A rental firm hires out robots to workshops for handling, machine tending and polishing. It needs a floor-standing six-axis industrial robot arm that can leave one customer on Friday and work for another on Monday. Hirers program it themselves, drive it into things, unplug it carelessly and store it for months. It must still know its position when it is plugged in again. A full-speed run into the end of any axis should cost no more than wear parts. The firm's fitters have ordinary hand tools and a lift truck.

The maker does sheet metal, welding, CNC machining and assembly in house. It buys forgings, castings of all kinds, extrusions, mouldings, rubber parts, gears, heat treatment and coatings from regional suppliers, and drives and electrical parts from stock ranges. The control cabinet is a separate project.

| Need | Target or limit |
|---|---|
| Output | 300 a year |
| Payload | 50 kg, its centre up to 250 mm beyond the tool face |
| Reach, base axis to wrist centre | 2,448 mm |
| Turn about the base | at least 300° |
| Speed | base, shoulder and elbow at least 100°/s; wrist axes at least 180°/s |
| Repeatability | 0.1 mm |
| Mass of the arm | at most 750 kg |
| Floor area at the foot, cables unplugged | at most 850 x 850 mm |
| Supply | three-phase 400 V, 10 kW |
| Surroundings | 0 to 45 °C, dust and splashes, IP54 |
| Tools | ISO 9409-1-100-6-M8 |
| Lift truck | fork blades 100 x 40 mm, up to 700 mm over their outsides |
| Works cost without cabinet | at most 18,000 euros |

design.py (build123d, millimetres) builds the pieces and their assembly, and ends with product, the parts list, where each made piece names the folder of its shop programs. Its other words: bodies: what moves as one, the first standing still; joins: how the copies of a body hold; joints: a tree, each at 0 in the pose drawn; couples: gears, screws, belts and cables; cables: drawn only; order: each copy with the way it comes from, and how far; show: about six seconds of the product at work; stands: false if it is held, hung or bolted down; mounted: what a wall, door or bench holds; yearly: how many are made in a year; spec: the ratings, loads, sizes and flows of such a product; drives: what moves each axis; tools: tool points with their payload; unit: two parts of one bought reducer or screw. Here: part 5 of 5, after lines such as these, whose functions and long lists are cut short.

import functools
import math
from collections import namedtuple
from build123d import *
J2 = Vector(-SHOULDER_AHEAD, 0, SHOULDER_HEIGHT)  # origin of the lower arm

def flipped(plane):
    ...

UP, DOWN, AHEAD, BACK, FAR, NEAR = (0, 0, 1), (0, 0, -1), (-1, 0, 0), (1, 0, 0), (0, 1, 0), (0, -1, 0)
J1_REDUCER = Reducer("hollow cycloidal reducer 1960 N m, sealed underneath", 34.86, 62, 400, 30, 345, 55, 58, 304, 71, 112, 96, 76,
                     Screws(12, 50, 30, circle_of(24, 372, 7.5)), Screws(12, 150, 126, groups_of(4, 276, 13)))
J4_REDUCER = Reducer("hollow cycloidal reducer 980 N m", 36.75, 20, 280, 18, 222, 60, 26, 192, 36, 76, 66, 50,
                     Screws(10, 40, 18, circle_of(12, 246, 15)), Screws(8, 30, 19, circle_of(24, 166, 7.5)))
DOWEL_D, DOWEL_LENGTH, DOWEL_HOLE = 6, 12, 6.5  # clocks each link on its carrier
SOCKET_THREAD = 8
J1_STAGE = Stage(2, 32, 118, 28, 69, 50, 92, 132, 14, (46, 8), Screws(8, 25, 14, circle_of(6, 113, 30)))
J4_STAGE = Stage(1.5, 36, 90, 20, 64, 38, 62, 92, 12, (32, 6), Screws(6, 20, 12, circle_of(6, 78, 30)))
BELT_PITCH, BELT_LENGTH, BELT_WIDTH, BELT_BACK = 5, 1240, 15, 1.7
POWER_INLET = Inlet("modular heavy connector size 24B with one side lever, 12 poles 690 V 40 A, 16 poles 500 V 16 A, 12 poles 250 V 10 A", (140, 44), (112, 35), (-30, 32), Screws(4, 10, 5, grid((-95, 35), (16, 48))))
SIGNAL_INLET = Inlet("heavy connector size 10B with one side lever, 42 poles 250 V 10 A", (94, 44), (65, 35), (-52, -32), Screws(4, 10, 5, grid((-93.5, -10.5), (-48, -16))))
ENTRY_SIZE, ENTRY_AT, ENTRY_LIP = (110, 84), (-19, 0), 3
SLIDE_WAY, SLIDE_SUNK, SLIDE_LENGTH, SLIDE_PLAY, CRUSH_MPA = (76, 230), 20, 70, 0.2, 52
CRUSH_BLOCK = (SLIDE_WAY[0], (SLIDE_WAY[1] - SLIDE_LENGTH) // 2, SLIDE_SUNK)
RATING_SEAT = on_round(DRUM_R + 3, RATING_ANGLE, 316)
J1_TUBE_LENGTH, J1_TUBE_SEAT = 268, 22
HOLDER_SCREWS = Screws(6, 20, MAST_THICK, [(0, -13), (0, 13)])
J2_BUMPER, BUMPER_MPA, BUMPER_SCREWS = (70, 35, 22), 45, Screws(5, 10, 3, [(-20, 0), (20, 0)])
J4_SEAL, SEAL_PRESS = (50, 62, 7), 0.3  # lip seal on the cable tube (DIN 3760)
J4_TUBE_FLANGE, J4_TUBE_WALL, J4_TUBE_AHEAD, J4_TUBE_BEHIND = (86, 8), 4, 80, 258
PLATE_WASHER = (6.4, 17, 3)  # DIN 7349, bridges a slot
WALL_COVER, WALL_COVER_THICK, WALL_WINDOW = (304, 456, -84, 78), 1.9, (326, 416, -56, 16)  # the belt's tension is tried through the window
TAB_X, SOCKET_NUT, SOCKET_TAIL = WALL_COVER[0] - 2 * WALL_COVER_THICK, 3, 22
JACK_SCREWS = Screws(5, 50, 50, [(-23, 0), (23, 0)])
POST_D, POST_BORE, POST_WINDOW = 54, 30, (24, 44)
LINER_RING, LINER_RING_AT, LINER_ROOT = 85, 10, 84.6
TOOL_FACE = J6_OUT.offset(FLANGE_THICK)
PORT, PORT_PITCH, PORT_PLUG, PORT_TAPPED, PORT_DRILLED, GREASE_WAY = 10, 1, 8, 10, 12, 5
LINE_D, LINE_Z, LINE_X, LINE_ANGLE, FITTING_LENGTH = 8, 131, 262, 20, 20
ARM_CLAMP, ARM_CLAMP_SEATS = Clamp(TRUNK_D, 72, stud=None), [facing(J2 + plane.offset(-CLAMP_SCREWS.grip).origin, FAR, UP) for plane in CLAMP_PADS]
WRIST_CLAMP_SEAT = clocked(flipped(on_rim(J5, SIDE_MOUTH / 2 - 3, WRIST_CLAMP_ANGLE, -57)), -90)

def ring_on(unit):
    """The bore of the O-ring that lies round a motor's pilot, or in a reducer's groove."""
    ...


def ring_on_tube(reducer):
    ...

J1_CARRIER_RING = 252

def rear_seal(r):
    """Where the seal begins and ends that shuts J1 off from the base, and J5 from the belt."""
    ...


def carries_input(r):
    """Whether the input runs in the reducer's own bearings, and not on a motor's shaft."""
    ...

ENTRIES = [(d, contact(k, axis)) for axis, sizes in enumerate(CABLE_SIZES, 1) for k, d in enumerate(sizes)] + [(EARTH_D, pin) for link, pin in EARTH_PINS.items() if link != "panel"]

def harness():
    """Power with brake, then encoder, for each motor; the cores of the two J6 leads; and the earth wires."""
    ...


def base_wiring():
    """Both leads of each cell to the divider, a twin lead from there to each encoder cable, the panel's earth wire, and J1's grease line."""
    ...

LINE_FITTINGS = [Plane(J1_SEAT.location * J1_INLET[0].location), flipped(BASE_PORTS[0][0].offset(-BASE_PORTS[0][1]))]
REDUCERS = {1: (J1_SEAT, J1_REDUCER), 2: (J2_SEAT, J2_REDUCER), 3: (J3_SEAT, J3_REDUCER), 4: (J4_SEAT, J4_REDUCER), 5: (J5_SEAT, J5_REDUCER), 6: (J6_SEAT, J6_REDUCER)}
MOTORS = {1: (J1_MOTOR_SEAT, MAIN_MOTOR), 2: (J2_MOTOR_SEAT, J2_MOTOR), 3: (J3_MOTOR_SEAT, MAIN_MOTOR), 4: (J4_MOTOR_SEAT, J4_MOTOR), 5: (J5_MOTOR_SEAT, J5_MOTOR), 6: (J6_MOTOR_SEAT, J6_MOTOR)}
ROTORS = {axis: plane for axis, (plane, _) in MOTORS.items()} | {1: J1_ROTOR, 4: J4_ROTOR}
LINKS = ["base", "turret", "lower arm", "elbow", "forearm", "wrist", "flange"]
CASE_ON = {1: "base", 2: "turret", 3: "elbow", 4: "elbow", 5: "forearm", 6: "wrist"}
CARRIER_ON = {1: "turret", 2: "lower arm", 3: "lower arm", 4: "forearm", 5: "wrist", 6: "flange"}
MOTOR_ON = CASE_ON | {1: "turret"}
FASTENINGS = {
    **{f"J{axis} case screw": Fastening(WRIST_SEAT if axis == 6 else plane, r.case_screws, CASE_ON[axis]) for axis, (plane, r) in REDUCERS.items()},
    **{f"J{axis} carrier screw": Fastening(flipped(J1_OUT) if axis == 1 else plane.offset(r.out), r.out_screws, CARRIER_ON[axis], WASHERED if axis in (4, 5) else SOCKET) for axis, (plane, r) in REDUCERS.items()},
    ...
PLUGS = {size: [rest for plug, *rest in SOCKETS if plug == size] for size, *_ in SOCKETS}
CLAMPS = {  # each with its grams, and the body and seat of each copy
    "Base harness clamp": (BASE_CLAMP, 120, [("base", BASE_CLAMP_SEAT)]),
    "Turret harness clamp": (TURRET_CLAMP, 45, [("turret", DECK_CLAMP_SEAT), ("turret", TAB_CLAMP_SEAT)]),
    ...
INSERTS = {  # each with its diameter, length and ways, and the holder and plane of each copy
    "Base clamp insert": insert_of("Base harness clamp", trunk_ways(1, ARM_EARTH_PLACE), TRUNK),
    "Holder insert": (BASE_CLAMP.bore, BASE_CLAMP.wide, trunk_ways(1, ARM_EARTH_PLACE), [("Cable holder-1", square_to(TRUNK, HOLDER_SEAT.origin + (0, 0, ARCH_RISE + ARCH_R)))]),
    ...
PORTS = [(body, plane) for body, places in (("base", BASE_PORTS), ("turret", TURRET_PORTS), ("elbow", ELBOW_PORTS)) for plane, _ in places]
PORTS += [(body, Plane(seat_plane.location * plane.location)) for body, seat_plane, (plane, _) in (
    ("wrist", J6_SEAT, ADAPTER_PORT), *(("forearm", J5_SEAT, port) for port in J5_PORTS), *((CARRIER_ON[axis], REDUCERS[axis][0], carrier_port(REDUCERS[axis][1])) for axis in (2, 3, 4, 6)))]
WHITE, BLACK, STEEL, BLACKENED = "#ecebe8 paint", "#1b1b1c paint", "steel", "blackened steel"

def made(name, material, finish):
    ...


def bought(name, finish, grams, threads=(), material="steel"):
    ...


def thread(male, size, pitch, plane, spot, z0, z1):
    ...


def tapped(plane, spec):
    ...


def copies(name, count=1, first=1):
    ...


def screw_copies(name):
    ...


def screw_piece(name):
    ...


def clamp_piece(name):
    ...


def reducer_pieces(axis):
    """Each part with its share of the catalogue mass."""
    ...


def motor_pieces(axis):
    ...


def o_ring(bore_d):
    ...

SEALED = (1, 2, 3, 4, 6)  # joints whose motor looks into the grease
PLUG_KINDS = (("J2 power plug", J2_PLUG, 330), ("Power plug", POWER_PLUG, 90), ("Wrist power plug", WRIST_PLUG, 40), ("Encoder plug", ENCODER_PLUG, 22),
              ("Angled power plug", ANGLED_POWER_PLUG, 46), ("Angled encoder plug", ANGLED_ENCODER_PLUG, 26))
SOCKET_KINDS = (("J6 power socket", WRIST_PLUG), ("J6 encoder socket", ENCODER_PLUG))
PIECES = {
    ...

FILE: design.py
    **made("J6 adapter", "aluminium 6061-T6", WHITE), **made("Tool flange", "alloy steel 42CrMo4", "#8c8c8e steel"),
    **made("Wrist side plate", "aluminium 6061-T6", WHITE), **made("Motor cap", "ABS", "#ecebe8 plastic"),
    **made("Cable guide", "aluminium 6061-T6", WHITE), **made("Guide post", "aluminium 6061-T6", WHITE), **made("Guide lid", "aluminium 5052-H32", WHITE),
    **made("Belt cover", "aluminium 5052-H32", WHITE), **made("Hub cover", "aluminium 5052-H32", WHITE),
    **made("Connector panel", "mild steel S235", BLACK), **made("Cell box", "ABS", "grey plastic"),
    **made("Harness mast", "structural steel S355", WHITE), **made("Zero pointer", "steel DC01", BLACK), **made("Stop block", "steel C45", WHITE),
    **made("Stop slide", "steel C45", BLACKENED), **made("Stop keeper", "structural steel S355", BLACKENED), **made("Guide liner", "acetal (POM)", "white plastic"),
    **made("Terminal hood", "ABS V0", "grey plastic"), **made("Hood gasket", "foam", "black rubber"), **made("Cell gasket", "foam", "black rubber"), **made("Cap gasket", "foam", "black rubber"),
    **{name: piece for axis in REDUCERS for name, piece in (reducer_pieces(axis) | motor_pieces(axis)).items()},
    **{f"J{axis} seat ring": o_ring(ring_on(REDUCERS[axis][1])) for axis in SEALED},
    **{f"J{axis} motor ring": o_ring(ring_on(MOTORS[axis][1])) for axis in SEALED},
    "J1 carrier ring": o_ring(J1_CARRIER_RING), "J1 tube ring": o_ring(ring_on_tube(J1_REDUCER)), "J4 tube ring": o_ring(ring_on_tube(J4_REDUCER)), "Liner ring": o_ring(LINER_RING),
    **{name: screw_piece(name) for name in FASTENINGS}, "Jack nut": {"bought": f"ISO4032 M{JACK_SCREWS.size}", "finish": WHITE},
    "Dowel": {"bought": f"ISO2338 {DOWEL_D}x{DOWEL_LENGTH}"},
    "Motor plate washer": bought("heavy washer DIN 7349 {}x{}x{}".format(*PLATE_WASHER), WHITE, 4.6),
    "Grease plug": bought(f"taper plug DIN 906 M{PORT}x{PORT_PITCH}, coated with sealant", BLACKENED, 4, [thread(True, PORT, PORT_PITCH, Plane.XY, (0, 0), 0, -PORT_PLUG)]),
    "Grease vent": bought(f"pressure relief vent M{PORT}x{PORT_PITCH}, opens at 0.2 bar, coated with sealant", "nickel", 10, [thread(True, PORT, PORT_PITCH, Plane.XY, (0, 0), 0, 1 - PORT_PLUG)], "brass"),
    "Grease fitting": bought(f"push-in fitting M{PORT}x{PORT_PITCH} for {LINE_D} mm tube", "nickel", 14, [thread(True, PORT, PORT_PITCH, Plane.XY, (0, 0), 0, 1 - PORT_PLUG)], "brass"),
    **{name: clamp_piece(name) for name in CLAMPS},
    "J4 tube seal": bought("radial lip seal {}x{}x{}".format(*J4_SEAL), "black rubber", 14, material="rubber FKM"),
    "Belt": bought(f"timing belt HTD {BELT_LENGTH}-5M-{BELT_WIDTH}", "black rubber", 70, material="rubber CR"),
    "Bumper": bought("crush bumper {}x{}x{}, aluminium honeycomb of {} MPa on a steel plate".format(*J2_BUMPER, BUMPER_MPA), WHITE, 90, material="aluminium"),
    "Crush block": bought("crush block {}x{}x{}, aluminium honeycomb of {} MPa".format(*CRUSH_BLOCK, CRUSH_MPA), "aluminium", 110, material="aluminium"),
    "Cable entry plate": bought("slit cable entry plate {}x{}, IP54, for {} cables".format(*ENTRY_SIZE, len(ENTRIES)), "black rubber", 90, material="rubber EPDM"),
    "Post grommet": bought(f"ribbed, slit sealing grommet for a {POST_BORE} mm bore and two leads", "black rubber", 13, material="rubber EPDM"),
    "Grommet": bought("slit cable grommet for a 64 mm hole", "black rubber", 16, material="rubber EPDM"),
    "Cable clip": bought("cable loop clip 20 mm", "white plastic", 4, material="PA6"),
    "Cable holder": bought("ball cable holder 120 mm for robot harnesses, with a slit rubber insert", "black plastic", 420, tapped(flipped(Plane.XY), HOLDER_SCREWS), "PA6"),
    "Power connector": bought(POWER_INLET.name, "grey paint", 420, material="aluminium"),
    "Signal connector": bought(SIGNAL_INLET.name, "grey paint", 260, material="aluminium"),
    "Backup cell": bought("lithium thionyl chloride cell ER34615 3.6 V with fuse, blocking diode, leads and plug", "blue plastic", 105),
    "Backup divider": bought("two-pole plug distributor 50 V 3 A, 2 sockets in and 6 out", "grey plastic", 22, material="PA6"),
    "Earth lug": bought("ring cable lug M6, 4 mm2, with toothed washer", "tin", 4, material="copper"),
    **{name: bought(plug.name, "black plastic", grams, [thread(False, plug.thread, plug.pitch, Plane.XY, (0, 0), 0, SOCKET_THREAD + 1)], "zinc") for name, plug, grams in PLUG_KINDS},
    **{name: bought(f"panel socket for a {plug.name}", "nickel", 2 * plug.thread, [thread(True, plug.thread, plug.pitch, Plane.XY, (0, 0), -WALL_COVER_THICK, SOCKET_NUT + SOCKET_THREAD)], "brass")
       for name, plug in SOCKET_KINDS},
    **{f"{name} nut": bought(f"lock nut M{plug.thread}x{plug.pitch}", "nickel", 2.5, [thread(False, plug.thread, plug.pitch, Plane.XY, (0, 0), 0, SOCKET_NUT)], "brass") for name, plug in SOCKET_KINDS},
}
PIECES |= {name: bought(PIECES[seats[0][0].rpartition("-")[0]]["bought"], "black rubber", 0.0009 * length * (diameter ** 2 - sum(d ** 2 for d, _ in ways)), material="rubber EPDM")
           for name, (diameter, length, ways, seats) in INSERTS.items()}


def case_parts(axis):
    """Each bearing has two rings and its balls; it is drawn as one ring"""
    return [f"J{axis} reducer case-1", *copies(f"J{axis} main bearing", 2), f"J{axis} output seal-1", *copies(f"J{axis} rear seal", bool(rear_seal(REDUCERS[axis][1])))]


def carrier_parts(axis):
    return [f"J{axis} reducer carrier-1", *copies(f"J{axis} cycloid disc", 2), *copies(f"J{axis} crankshaft", 3), *copies(f"J{axis} input bearing", 2 * carries_input(REDUCERS[axis][1])),
            *copies("J5 input seal", axis == 5)]


def stator_parts(axis):
    return [*(f"J{axis} {part}-1" for part in ("motor case", "stator", "brake", "encoder", "encoder board", "motor seal")), *copies(f"J{axis} motor bearing", 2)]


INPUTS = {1: "J1 input sleeve-1", 2: "J2 input gear-1", 3: "J3 input gear-1", 4: "J4 input sleeve-1", 5: "J5 input shaft-1", 6: "J6 input gear-1"}
PLUG_COPIES = [(f"{name}-{k}", *place) for name, size, _ in PLUG_KINDS for k, place in enumerate(PLUGS[size], 1)]
CLAMP_COPIES = {f"{name}-{k}": place for name, (_, _, seats) in CLAMPS.items() for k, place in enumerate(seats, 1)}
INSERT_IN = {holder: f"{name}-{k}" for name, (*_, seats) in INSERTS.items() for k, (holder, _) in enumerate(seats, 1)}


def bodies():
    listed = {
        "base": ["Base-1"],
        "turret": ["Turret-1", "Rating plate-1", "Grease vent-1", "Stop block-1", *copies("Bumper", 2), "J1 carrier ring-1", "J1 cable tube-1", *copies("J1 tube ring", 2),
                   "Harness mast-1", "Cable holder-1", "Holder insert-1"],
        "lower arm": ["Lower arm-1", *copies("Hub cover", 4), *copies("Grommet", 2), "Earth lug-2", *copies("Bumper", 2, 3)],
        "elbow": ["Elbow housing-1", "J4 tube seal-1"],
        "forearm": ["Forearm-1", "J4 cable tube-1", "J4 tube ring-1", "Motor plate-1", *copies("Motor plate washer", 4), "Belt-1", "Belt cover-1", "Wall cover-1", "Tension block-1", *copies("Jack nut", 2),
                    *(f"{name}{nut}-1" for name, _ in SOCKET_KINDS for nut in ("", " nut")), *copies("Cable clip", 2), "Guide post-1", "Cable guide-1", "Guide lid-1",
                    "Post grommet-1", "Guide liner-1", "Liner ring-1", "Earth lug-4"],
        "wrist": ["Wrist housing-1", "Wrist side plate-1", "Cap gasket-1", "Motor cap-1", "J6 adapter-1"],
        "flange": ["Tool flange-1"],
        "J1 input": [INPUTS[1], "J1 centre gear-1"], "J4 input": [INPUTS[4], "J4 centre gear-1"], "J5 input": [INPUTS[5], "J5 key-2", "Input pulley-1", "Input pulley washer-1"],
        "J1 rotor": ["J1 pinion-1", "J1 end washer-1"], "J2 rotor": [INPUTS[2]], "J3 rotor": [INPUTS[3]],
        "J4 rotor": ["J4 pinion-1", "J4 end washer-1"], "J5 rotor": ["Pulley-1", "Pulley washer-1"], "J6 rotor": [INPUTS[6]]}
    for axis in REDUCERS:
        listed[CASE_ON[axis]] += case_parts(axis) + copies(f"J{axis} seat ring", axis in SEALED)
        listed[CARRIER_ON[axis]] += carrier_parts(axis) + [f"Dowel-{axis}"]
        listed[MOTOR_ON[axis]] += stator_parts(axis) + copies(f"J{axis} motor ring", axis in SEALED)
        listed[f"J{axis} rotor"] += [f"J{axis} rotor-1", f"J{axis} key-1"]
    for name, fastening in FASTENINGS.items():
        listed[fastening.body] += screw_copies(name)
    for name, _, body, _ in PLUG_COPIES:
        listed[body].append(name)
    for name, (body, _) in CLAMP_COPIES.items():
        listed[body] += [name, INSERT_IN[name]]
    for k, (body, _) in enumerate(PORTS, 1):
        listed[body].append(f"Grease plug-{k}")
    return listed


def hinge(name, on, moves, plane, way=None, limits=None):
    return {"name": name, "type": "hinge", "on": on, "moves": moves, "at": list(plane.origin), "axis": list(way or plane.z_dir), **({"range": limits} if limits else {})}


# Range from the drawn pose; rated and peak torque at the joint in N m, the lesser of motor and reducer; speed in degrees a second.
# The motors of J1 to J3 are rated at 1500 rpm and wound for the 3000 that their joints ask: at 1.65, 1.5 and 1.65 N m/A their back EMF is then 299, 272 and 299 V of the 380.
# Lifting the stretched, loaded arm at full speed takes 29 N m and 19 A of J2, under its rating, and 9 kW for less than 2 s. J4 to J6 reach 290 V at most.
# J5 holds the payload level with its centre up to 330 mm beyond the flange.
# The controller ends each range; on J1 and J2 the stops stand 1 to 3 degrees beyond it
AXES = {1: (UP, [-170, 170], 1960, 4900, 140), 2: (FAR, [-90, 100], 4300, 7500, 113), 3: (FAR, [-65, 165], 1560, 3900, 139),
        4: (AHEAD, [-180, 180], 330, 980, 220), 5: (FAR, [-120, 120], 305, 920, 220), 6: (AHEAD, [-360, 360], 112, 335, 300)}


def put(names, way, travel):
    return {"put": [names] if isinstance(names, str) else names, "from": [round(v, 5) for v in way], "travel": travel}


def fasten(*names):
    steps = []
    for name in names:
        spec = FASTENINGS[name].screws
        steps += [put(copies(name, len(spec.spots), 1 + k * len(spec.spots)), plane.z_dir, spec.length + 15) for k, plane in enumerate(FASTENINGS[name].planes)]
    return steps


def group(name, first, *steps):
    return {"group": name, "steps": [{"put": [first] if isinstance(first, str) else first}, *steps]}


def reducer_unit(axis):
    return case_parts(axis) + carrier_parts(axis) + ([INPUTS[axis]] if carries_input(REDUCERS[axis][1]) else [])


def reducer_group(axis, *steps):
    """A reducer on the bench, with the O-ring greased into the groove of its flange."""
    plane, r = REDUCERS[axis]
    return group(f"J{axis} reducer", reducer_unit(axis), put(f"J{axis} seat ring-1", -plane.z_dir, r.back + 20), *steps)


def fit_reducer(axis, travel=90):
    return [put(f"@J{axis} reducer" if axis in SEALED else reducer_unit(axis), REDUCERS[axis][0].z_dir, travel), *fasten(f"J{axis} case screw")]


def motor_group(axis, hub, *more):
    """A motor on the bench, with the O-ring on its pilot, its key and what goes on its shaft."""
    plane = ROTORS[axis]
    return group(f"J{axis} motor", [*stator_parts(axis), f"J{axis} rotor-1"], put(f"J{axis} motor ring-1", -plane.z_dir, 90), put(f"J{axis} key-1", plane.x_dir, 12), put(hub, -plane.z_dir, 80),
                 *(put(name, -plane.z_dir, 10) for name in more), *fasten(f"J{axis} end screw"))


def fit_motor(axis, hub, *more):
    return [motor_group(axis, hub, *more), put(f"@J{axis} motor", MOTORS[axis][0].z_dir, 150), *fasten(f"J{axis} motor screw")]


def dowel(axis):
    return put(f"Dowel-{axis}", REDUCERS[axis][0].z_dir, 15)


def plug_in(*axes):
    past_the_socket = [[0, 12, 0], [0, 0, 24], [0, -220, 0]]
    return [{"put": [name], "path": past_the_socket} if axis == 5 else put(name, plane.z_dir, 15) for name, axis, _, plane in PLUG_COPIES if axis in axes]


def screw_in(*names):
    return [put([name, INSERT_IN[name]], CLAMP_COPIES[name][1].z_dir, 15) for name in names]


def bumpers(first, screws_name):
    return [*(put(f"Bumper-{k}", plane.z_dir, 12) for k, plane in enumerate(FASTENINGS[screws_name].planes, first)), *fasten(screws_name)]


def close_hub(k, screws_name):
    return [put(f"Hub cover-{2 * k - 1}", FAR, 10), put(f"Grommet-{k}", AHEAD, 40), put(f"Hub cover-{2 * k}", AHEAD, 40), *fasten(screws_name)]


def up_the_arm(k):
    """A clamp goes in by the lower hub, and up the shank to its screws."""
    plane = ARM_CLAMP_SEATS[k - 1]
    return {"put": [f"Arm harness clamp-{k}", f"Arm clamp insert-{k}"], "path": [[0, 194 - plane.origin.Y, 0], [0, 0, J2.Z - plane.origin.Z], [0, 180, 0]]}


ORDER = [
    # The base is built up on a stand, which leaves its underside open
    {"put": ["Base-1"]}, *screw_in("Base harness clamp-1"),
    put("Earth lug-3", DOWN, 10), *fasten("Base earth screw"),
    put(copies("Crush block", 2), UP, 30), put("Stop slide-1", UP, 30), put("Stop keeper-1", UP, 45), *fasten("Stop screw"), put("Zero pointer-1", UP, 20), *fasten("Pointer screw"),
    # J1
    reducer_group(1), *fit_reducer(1), *(put(f"Grease fitting-{k}", plane.z_dir, 12) for k, plane in enumerate(LINE_FITTINGS, 1)),

    put("J1 centre gear-1", UP, 20), *fasten("J1 gear screw"), dowel(1), put("J1 carrier ring-1", UP, 110),
    group("turret", "Turret-1", put("Stop block-1", DOWN, 30), *fasten("Dog screw"), *bumpers(1, "Bumper screw"), put("Rating plate-1", RATING_SEAT.z_dir, 10),
          *screw_in(*copies("Turret harness clamp", 2), *copies("Branch clamp", 2))),
    put("@turret", UP, 150), *fasten("J1 carrier screw"),
    group("J1 tube", "J1 cable tube-1", put("J1 tube ring-1", DOWN, J1_TUBE_LENGTH), put("J1 tube ring-2", DOWN, 20)), put("@J1 tube", UP, 290), *fasten("J1 tube screw"),
    *fit_motor(1, "J1 pinion-1", "J1 end washer-1"),
    group("mast", "Harness mast-1", put(["Cable holder-1", "Holder insert-1"], UP, 10), *fasten("Holder screw")), put("@mast", UP, 20), *fasten("Mast screw"),
    # J2
    reducer_group(2, dowel(2)), *fit_reducer(2), group("arm", "Lower arm-1", *bumpers(3, "Lug bumper screw")), put("@arm", FAR, 160), *fasten("J2 carrier screw"), *fit_motor(2, INPUTS[2]),
    # J3 and J4
    reducer_group(3), reducer_group(4, put("J4 centre gear-1", BACK, 20), *fasten("J4 gear screw")),
    group("elbow", "Elbow housing-1", *screw_in("Elbow harness clamp-1"), *fit_reducer(3), dowel(3)),
    put("@elbow", NEAR, 140), *fasten("J3 carrier screw"), *fit_motor(3, INPUTS[3]), *fit_reducer(4, 190),
    group("J4 tube", "J4 cable tube-1", put("J4 tube ring-1", BACK, J4_TUBE_BEHIND)), put("@J4 tube", AHEAD, 260), *fasten("J4 tube screw"), put("J4 tube seal-1", BACK, 25),
    *fit_motor(4, "J4 pinion-1", "J4 end washer-1"), dowel(4), put("Forearm-1", AHEAD, 110), *fasten("J4 carrier screw"),
    # J5 and J6
    *fit_reducer(5), dowel(5), put("Wrist housing-1", NEAR, 40), *fasten("J5 carrier screw"), motor_group(6, INPUTS[6]),
    group("J6 drive", "J6 adapter-1", put("@J6 motor", BACK, 70), *fasten("J6 motor screw")), put("@J6 drive", AHEAD, 240),
    reducer_group(6), *fit_reducer(6), dowel(6), put("Tool flange-1", AHEAD, 20), *fasten("J6 carrier screw"), put("Cap gasket-1", BACK, 15), put("Motor cap-1", BACK, 35), *fasten("Cap screw"),
    # every reducer is filled to its level while its ports lie open
    *(put(f"Grease plug-{k}", plane.z_dir, 100) for k, (_, plane) in enumerate(PORTS, 1)), put("Grease vent-1", UP, 20),
    # The J6 leads are short ones of their own: they are plugged on and clamped, and their straight plugs pass through side plate, tray and post
    {"put": ["Wrist cable clamp-1", "Wrist clamp insert-1"], "path": [list(WRIST_CLAMP_SEAT.z_dir * 10), [0, -40, 0]]}, *plug_in(6), put("Wrist side plate-1", NEAR, 20), *fasten("Side plate screw", "Blanking screw"),
    put("Guide post-1", NEAR, 20), *fasten("Post screw"),  # before the belt, which runs over the heads of these screws
    put("Post grommet-1", NEAR, 35), group("tray", "Cable guide-1", put("Guide liner-1", FAR, 15), put("Liner ring-1", FAR, 20), *screw_in("Tray cable clamp-1")),
    put("@tray", NEAR, 30), *fasten("Guide screw"), put("Guide lid-1", NEAR, 10), *fasten("Lid screw"),
    {"put": ["Earth lug-4"], "path": [[0, -40, 0], [-20, 0, 0], [0, -220, 0]]}, *fasten("Forearm earth screw"), *screw_in("Branch clamp-3"),
    group("J5 motor", [*stator_parts(5), "J5 rotor-1"], put("J5 key-1", UP, 12), put("Motor plate-1", FAR, 50), *fasten("J5 motor screw")),
    put("@J5 motor", NEAR, 60), put(copies("Motor plate washer", 4), NEAR, 10), *fasten("Motor plate screw"), put("J5 key-2", UP, 12), put(["Pulley-1", "Input pulley-1"], FAR, 40), put("Belt-1", FAR, 35),
    put(["Pulley washer-1", "Input pulley washer-1"], FAR, 20), *fasten("J5 end screw", "J5 input screw"),
    put("Wall cover-1", NEAR, 10), *fasten("Wall cover screw"), put("Tension block-1", NEAR, 10), *fasten("Tension block screw"),
    *(step for k in (1, 2) for step in (group(f"jack {k}", f"Jack screw-{k}", put(f"Jack nut-{k}", BACK, JACK_SCREWS.length)), put(f"@jack {k}", AHEAD, 45))),
    put("Belt cover-1", FAR, 10), *fasten("Belt cover screw"),
    # The harness is drawn in from the base, through both cable tubes and the open hubs; clamps, clips, grommets and covers close round it
    up_the_arm(2), up_the_arm(1), *fasten("Arm clamp screw"), put("Earth lug-2", FAR, 10), *fasten("Arm earth screw"),
    put([f"{name}-1" for name, _ in SOCKET_KINDS], BACK, 14), put([f"{name} nut-1" for name, _ in SOCKET_KINDS], AHEAD, 14), put(copies("Cable clip", 2), NEAR, 20), *fasten("Clip screw"),
    *close_hub(1, "Lower cover screw"), *close_hub(2, "Upper cover screw"), *plug_in(0, 1, 2, 3, 4, 5),
    # the cables are led through the hood before their contacts go into the inserts
    group("hood", "Terminal hood-1", put("Cable entry plate-1", AHEAD, 12)),
    group("panel", "Connector panel-1", put(["Power connector-1", "Signal connector-1"], BACK, 25), *fasten("Power connector screw", "Signal connector screw"),
          put("Backup divider-1", AHEAD, 15), *fasten("Divider screw"), put("Earth lug-1", AHEAD, 10), *fasten("Earth screw"), put("Hood gasket-1", AHEAD, 20), put("@hood", AHEAD, 25), *fasten("Hood screw")),
    put("@panel", BACK, 80), *fasten("Panel screw"), put("Cell gasket-1", BACK, 10), put(copies("Backup cell", 2), BACK, 10), put("Cell box-1", BACK, 45), *fasten("Cell box screw"),
]

product = {
    "name": "Six-axis industrial robot arm, 50 kg, 2448 mm",
    "yearly": 300,
    "pieces": PIECES,
    "bodies": bodies(),
    # The dowels are m6 in H7, drawn at their nominal size
    "joins": [["J4 tube seal-1", "Elbow housing-1", "press"], ["Rating plate-1", "Turret-1", "glue"], ["Guide liner-1", "Cable guide-1", "press"], ["Post grommet-1", "Guide post-1", "press"],
              *([f"Dowel-{axis}", f"J{axis} reducer carrier-1", "press"] for axis in REDUCERS)],
    "joints": [
        *(hinge(f"J{axis}", LINKS[axis - 1], LINKS[axis], REDUCERS[axis][0], *AXES[axis][:2]) for axis in AXES),
        *(hinge(f"J{axis} input", MOTOR_ON[axis], f"J{axis} input", REDUCERS[axis][0], AXES[axis][0]) for axis in (1, 4, 5)),
        *(hinge(f"J{axis} rotor", MOTOR_ON[axis], f"J{axis} rotor", MOTORS[axis][0], AXES[axis][0]) for axis in AXES)],
    "couples": [
        *({"follows": f"J{axis} {'input' if carries_input(r) else 'rotor'}", "drive": f"J{axis}", "ratio": -r.ratio if axis == 3 else r.ratio,
           "between": [INPUTS[axis], f"J{axis} reducer carrier-1"], "unit": True} for axis, (_, r) in REDUCERS.items()),
        *({"follows": f"J{axis} rotor", "drive": f"J{axis} input", "ratio": -stage.wheel / stage.pinion, "between": [f"J{axis} pinion-1", f"J{axis} centre gear-1"]}
          for axis, stage in ((1, J1_STAGE), (4, J4_STAGE))),
        {"follows": "J5 rotor", "drive": "J5 input", "between": ["Pulley-1", "Input pulley-1"], "belt": "Belt-1"}],
    "drives": [{"joint": f"J{axis}", "by": [f"J{axis} stator-1", f"J{axis} rotor-1"], "rated": rated, "peak": peak, "speed": speed, "brake": True} for axis, (_, _, rated, peak, speed) in AXES.items()],
    "tools": [{"on": "Tool flange-1", "at": list(TOOL_FACE.origin), "payload_kg": 50}],
    # Supply: the cabinet (left out) takes 3 x 380 V, 10 kVA (20 for 2 s), and holds the mains breaker, the six drives with their current limits,
    # the 24 V supply and the two-channel stop circuit, which takes the torque off all drives and drops all brakes.
    # Rails: motor phases, 400 V from each drive; brakes, 24 V 5 A from the cabinet's brake outputs; encoders, 5 V 1 A from the drives; encoder backup,
    # 3.6 V from the two cells on the panel, by the divider to all six encoder cables, also when the cabinet is unplugged;
    # protective earth, on the panel's own screw, in each power cable, and by wires of their own to base, lower arm and forearm.
    # Power connector, one cable a motor (U, V, W, earth; the brake pair on 10 A poles):
    #   J1 and J3: drives 1 and 3, 12 A, 27 and 22 A peak, 2.5 mm2, 40 A poles, M23 plug 28 A; J2: drive 2, 21 A, 37 A peak, 4 mm2, 40 A poles, M40 plug 70 A
    #   J4: drive 4, 4.5 A, 13 A peak, 1.5 mm2, 16 A poles, M23 plug; J5 and J6: drives 5 and 6, 3 A and 2.3 A, 9 A peak, 0.75 mm2, 16 A poles, M15 plugs 14 A
    # Signal connector, one cable an encoder (5 V, 0 V and the data pair to its own drive's feedback input, the backup pair to the divider), A-coded M12 plug.
    "cables": harness() + base_wiring(),
    "order": ORDER,
    "show": [
        {"move": {"J1": -50, "J2": -35, "J3": -5, "J5": -50}, "seconds": 1.3},
        {"move": {"J2": -50, "J3": -12, "J5": -28, "J6": 90}, "seconds": 0.7},
        {"move": {"J1": 30, "J2": 10, "J3": 25, "J4": 90, "J5": 60, "J6": -120}, "seconds": 1.4},
        {"move": {"J1": 120, "J2": -45, "J3": 10, "J4": 0, "J5": -55, "J6": 240}, "seconds": 1.4},
        {"move": {"J1": 0, "J2": 0, "J3": 0, "J4": 0, "J5": 0, "J6": 0}, "seconds": 1.4}],
    "stands": False,  # eight M20 anchors hold it; they belong to the floor
    "mounted": ["Base-1"],
    # the hollows of base, lower arm and forearm hold only sheathed leads, and are open so that they drain
    "spec": {"grams": 650000, "volts": 400, "watts": 10000, "ip": 54, "mates": [["Tool flange-1", "PCD 100"]],
             "loads": [{"on": "Tool flange-1", "newtons": 490, "way": list(DOWN), "at": list(TOOL_FACE.origin)}]},
}
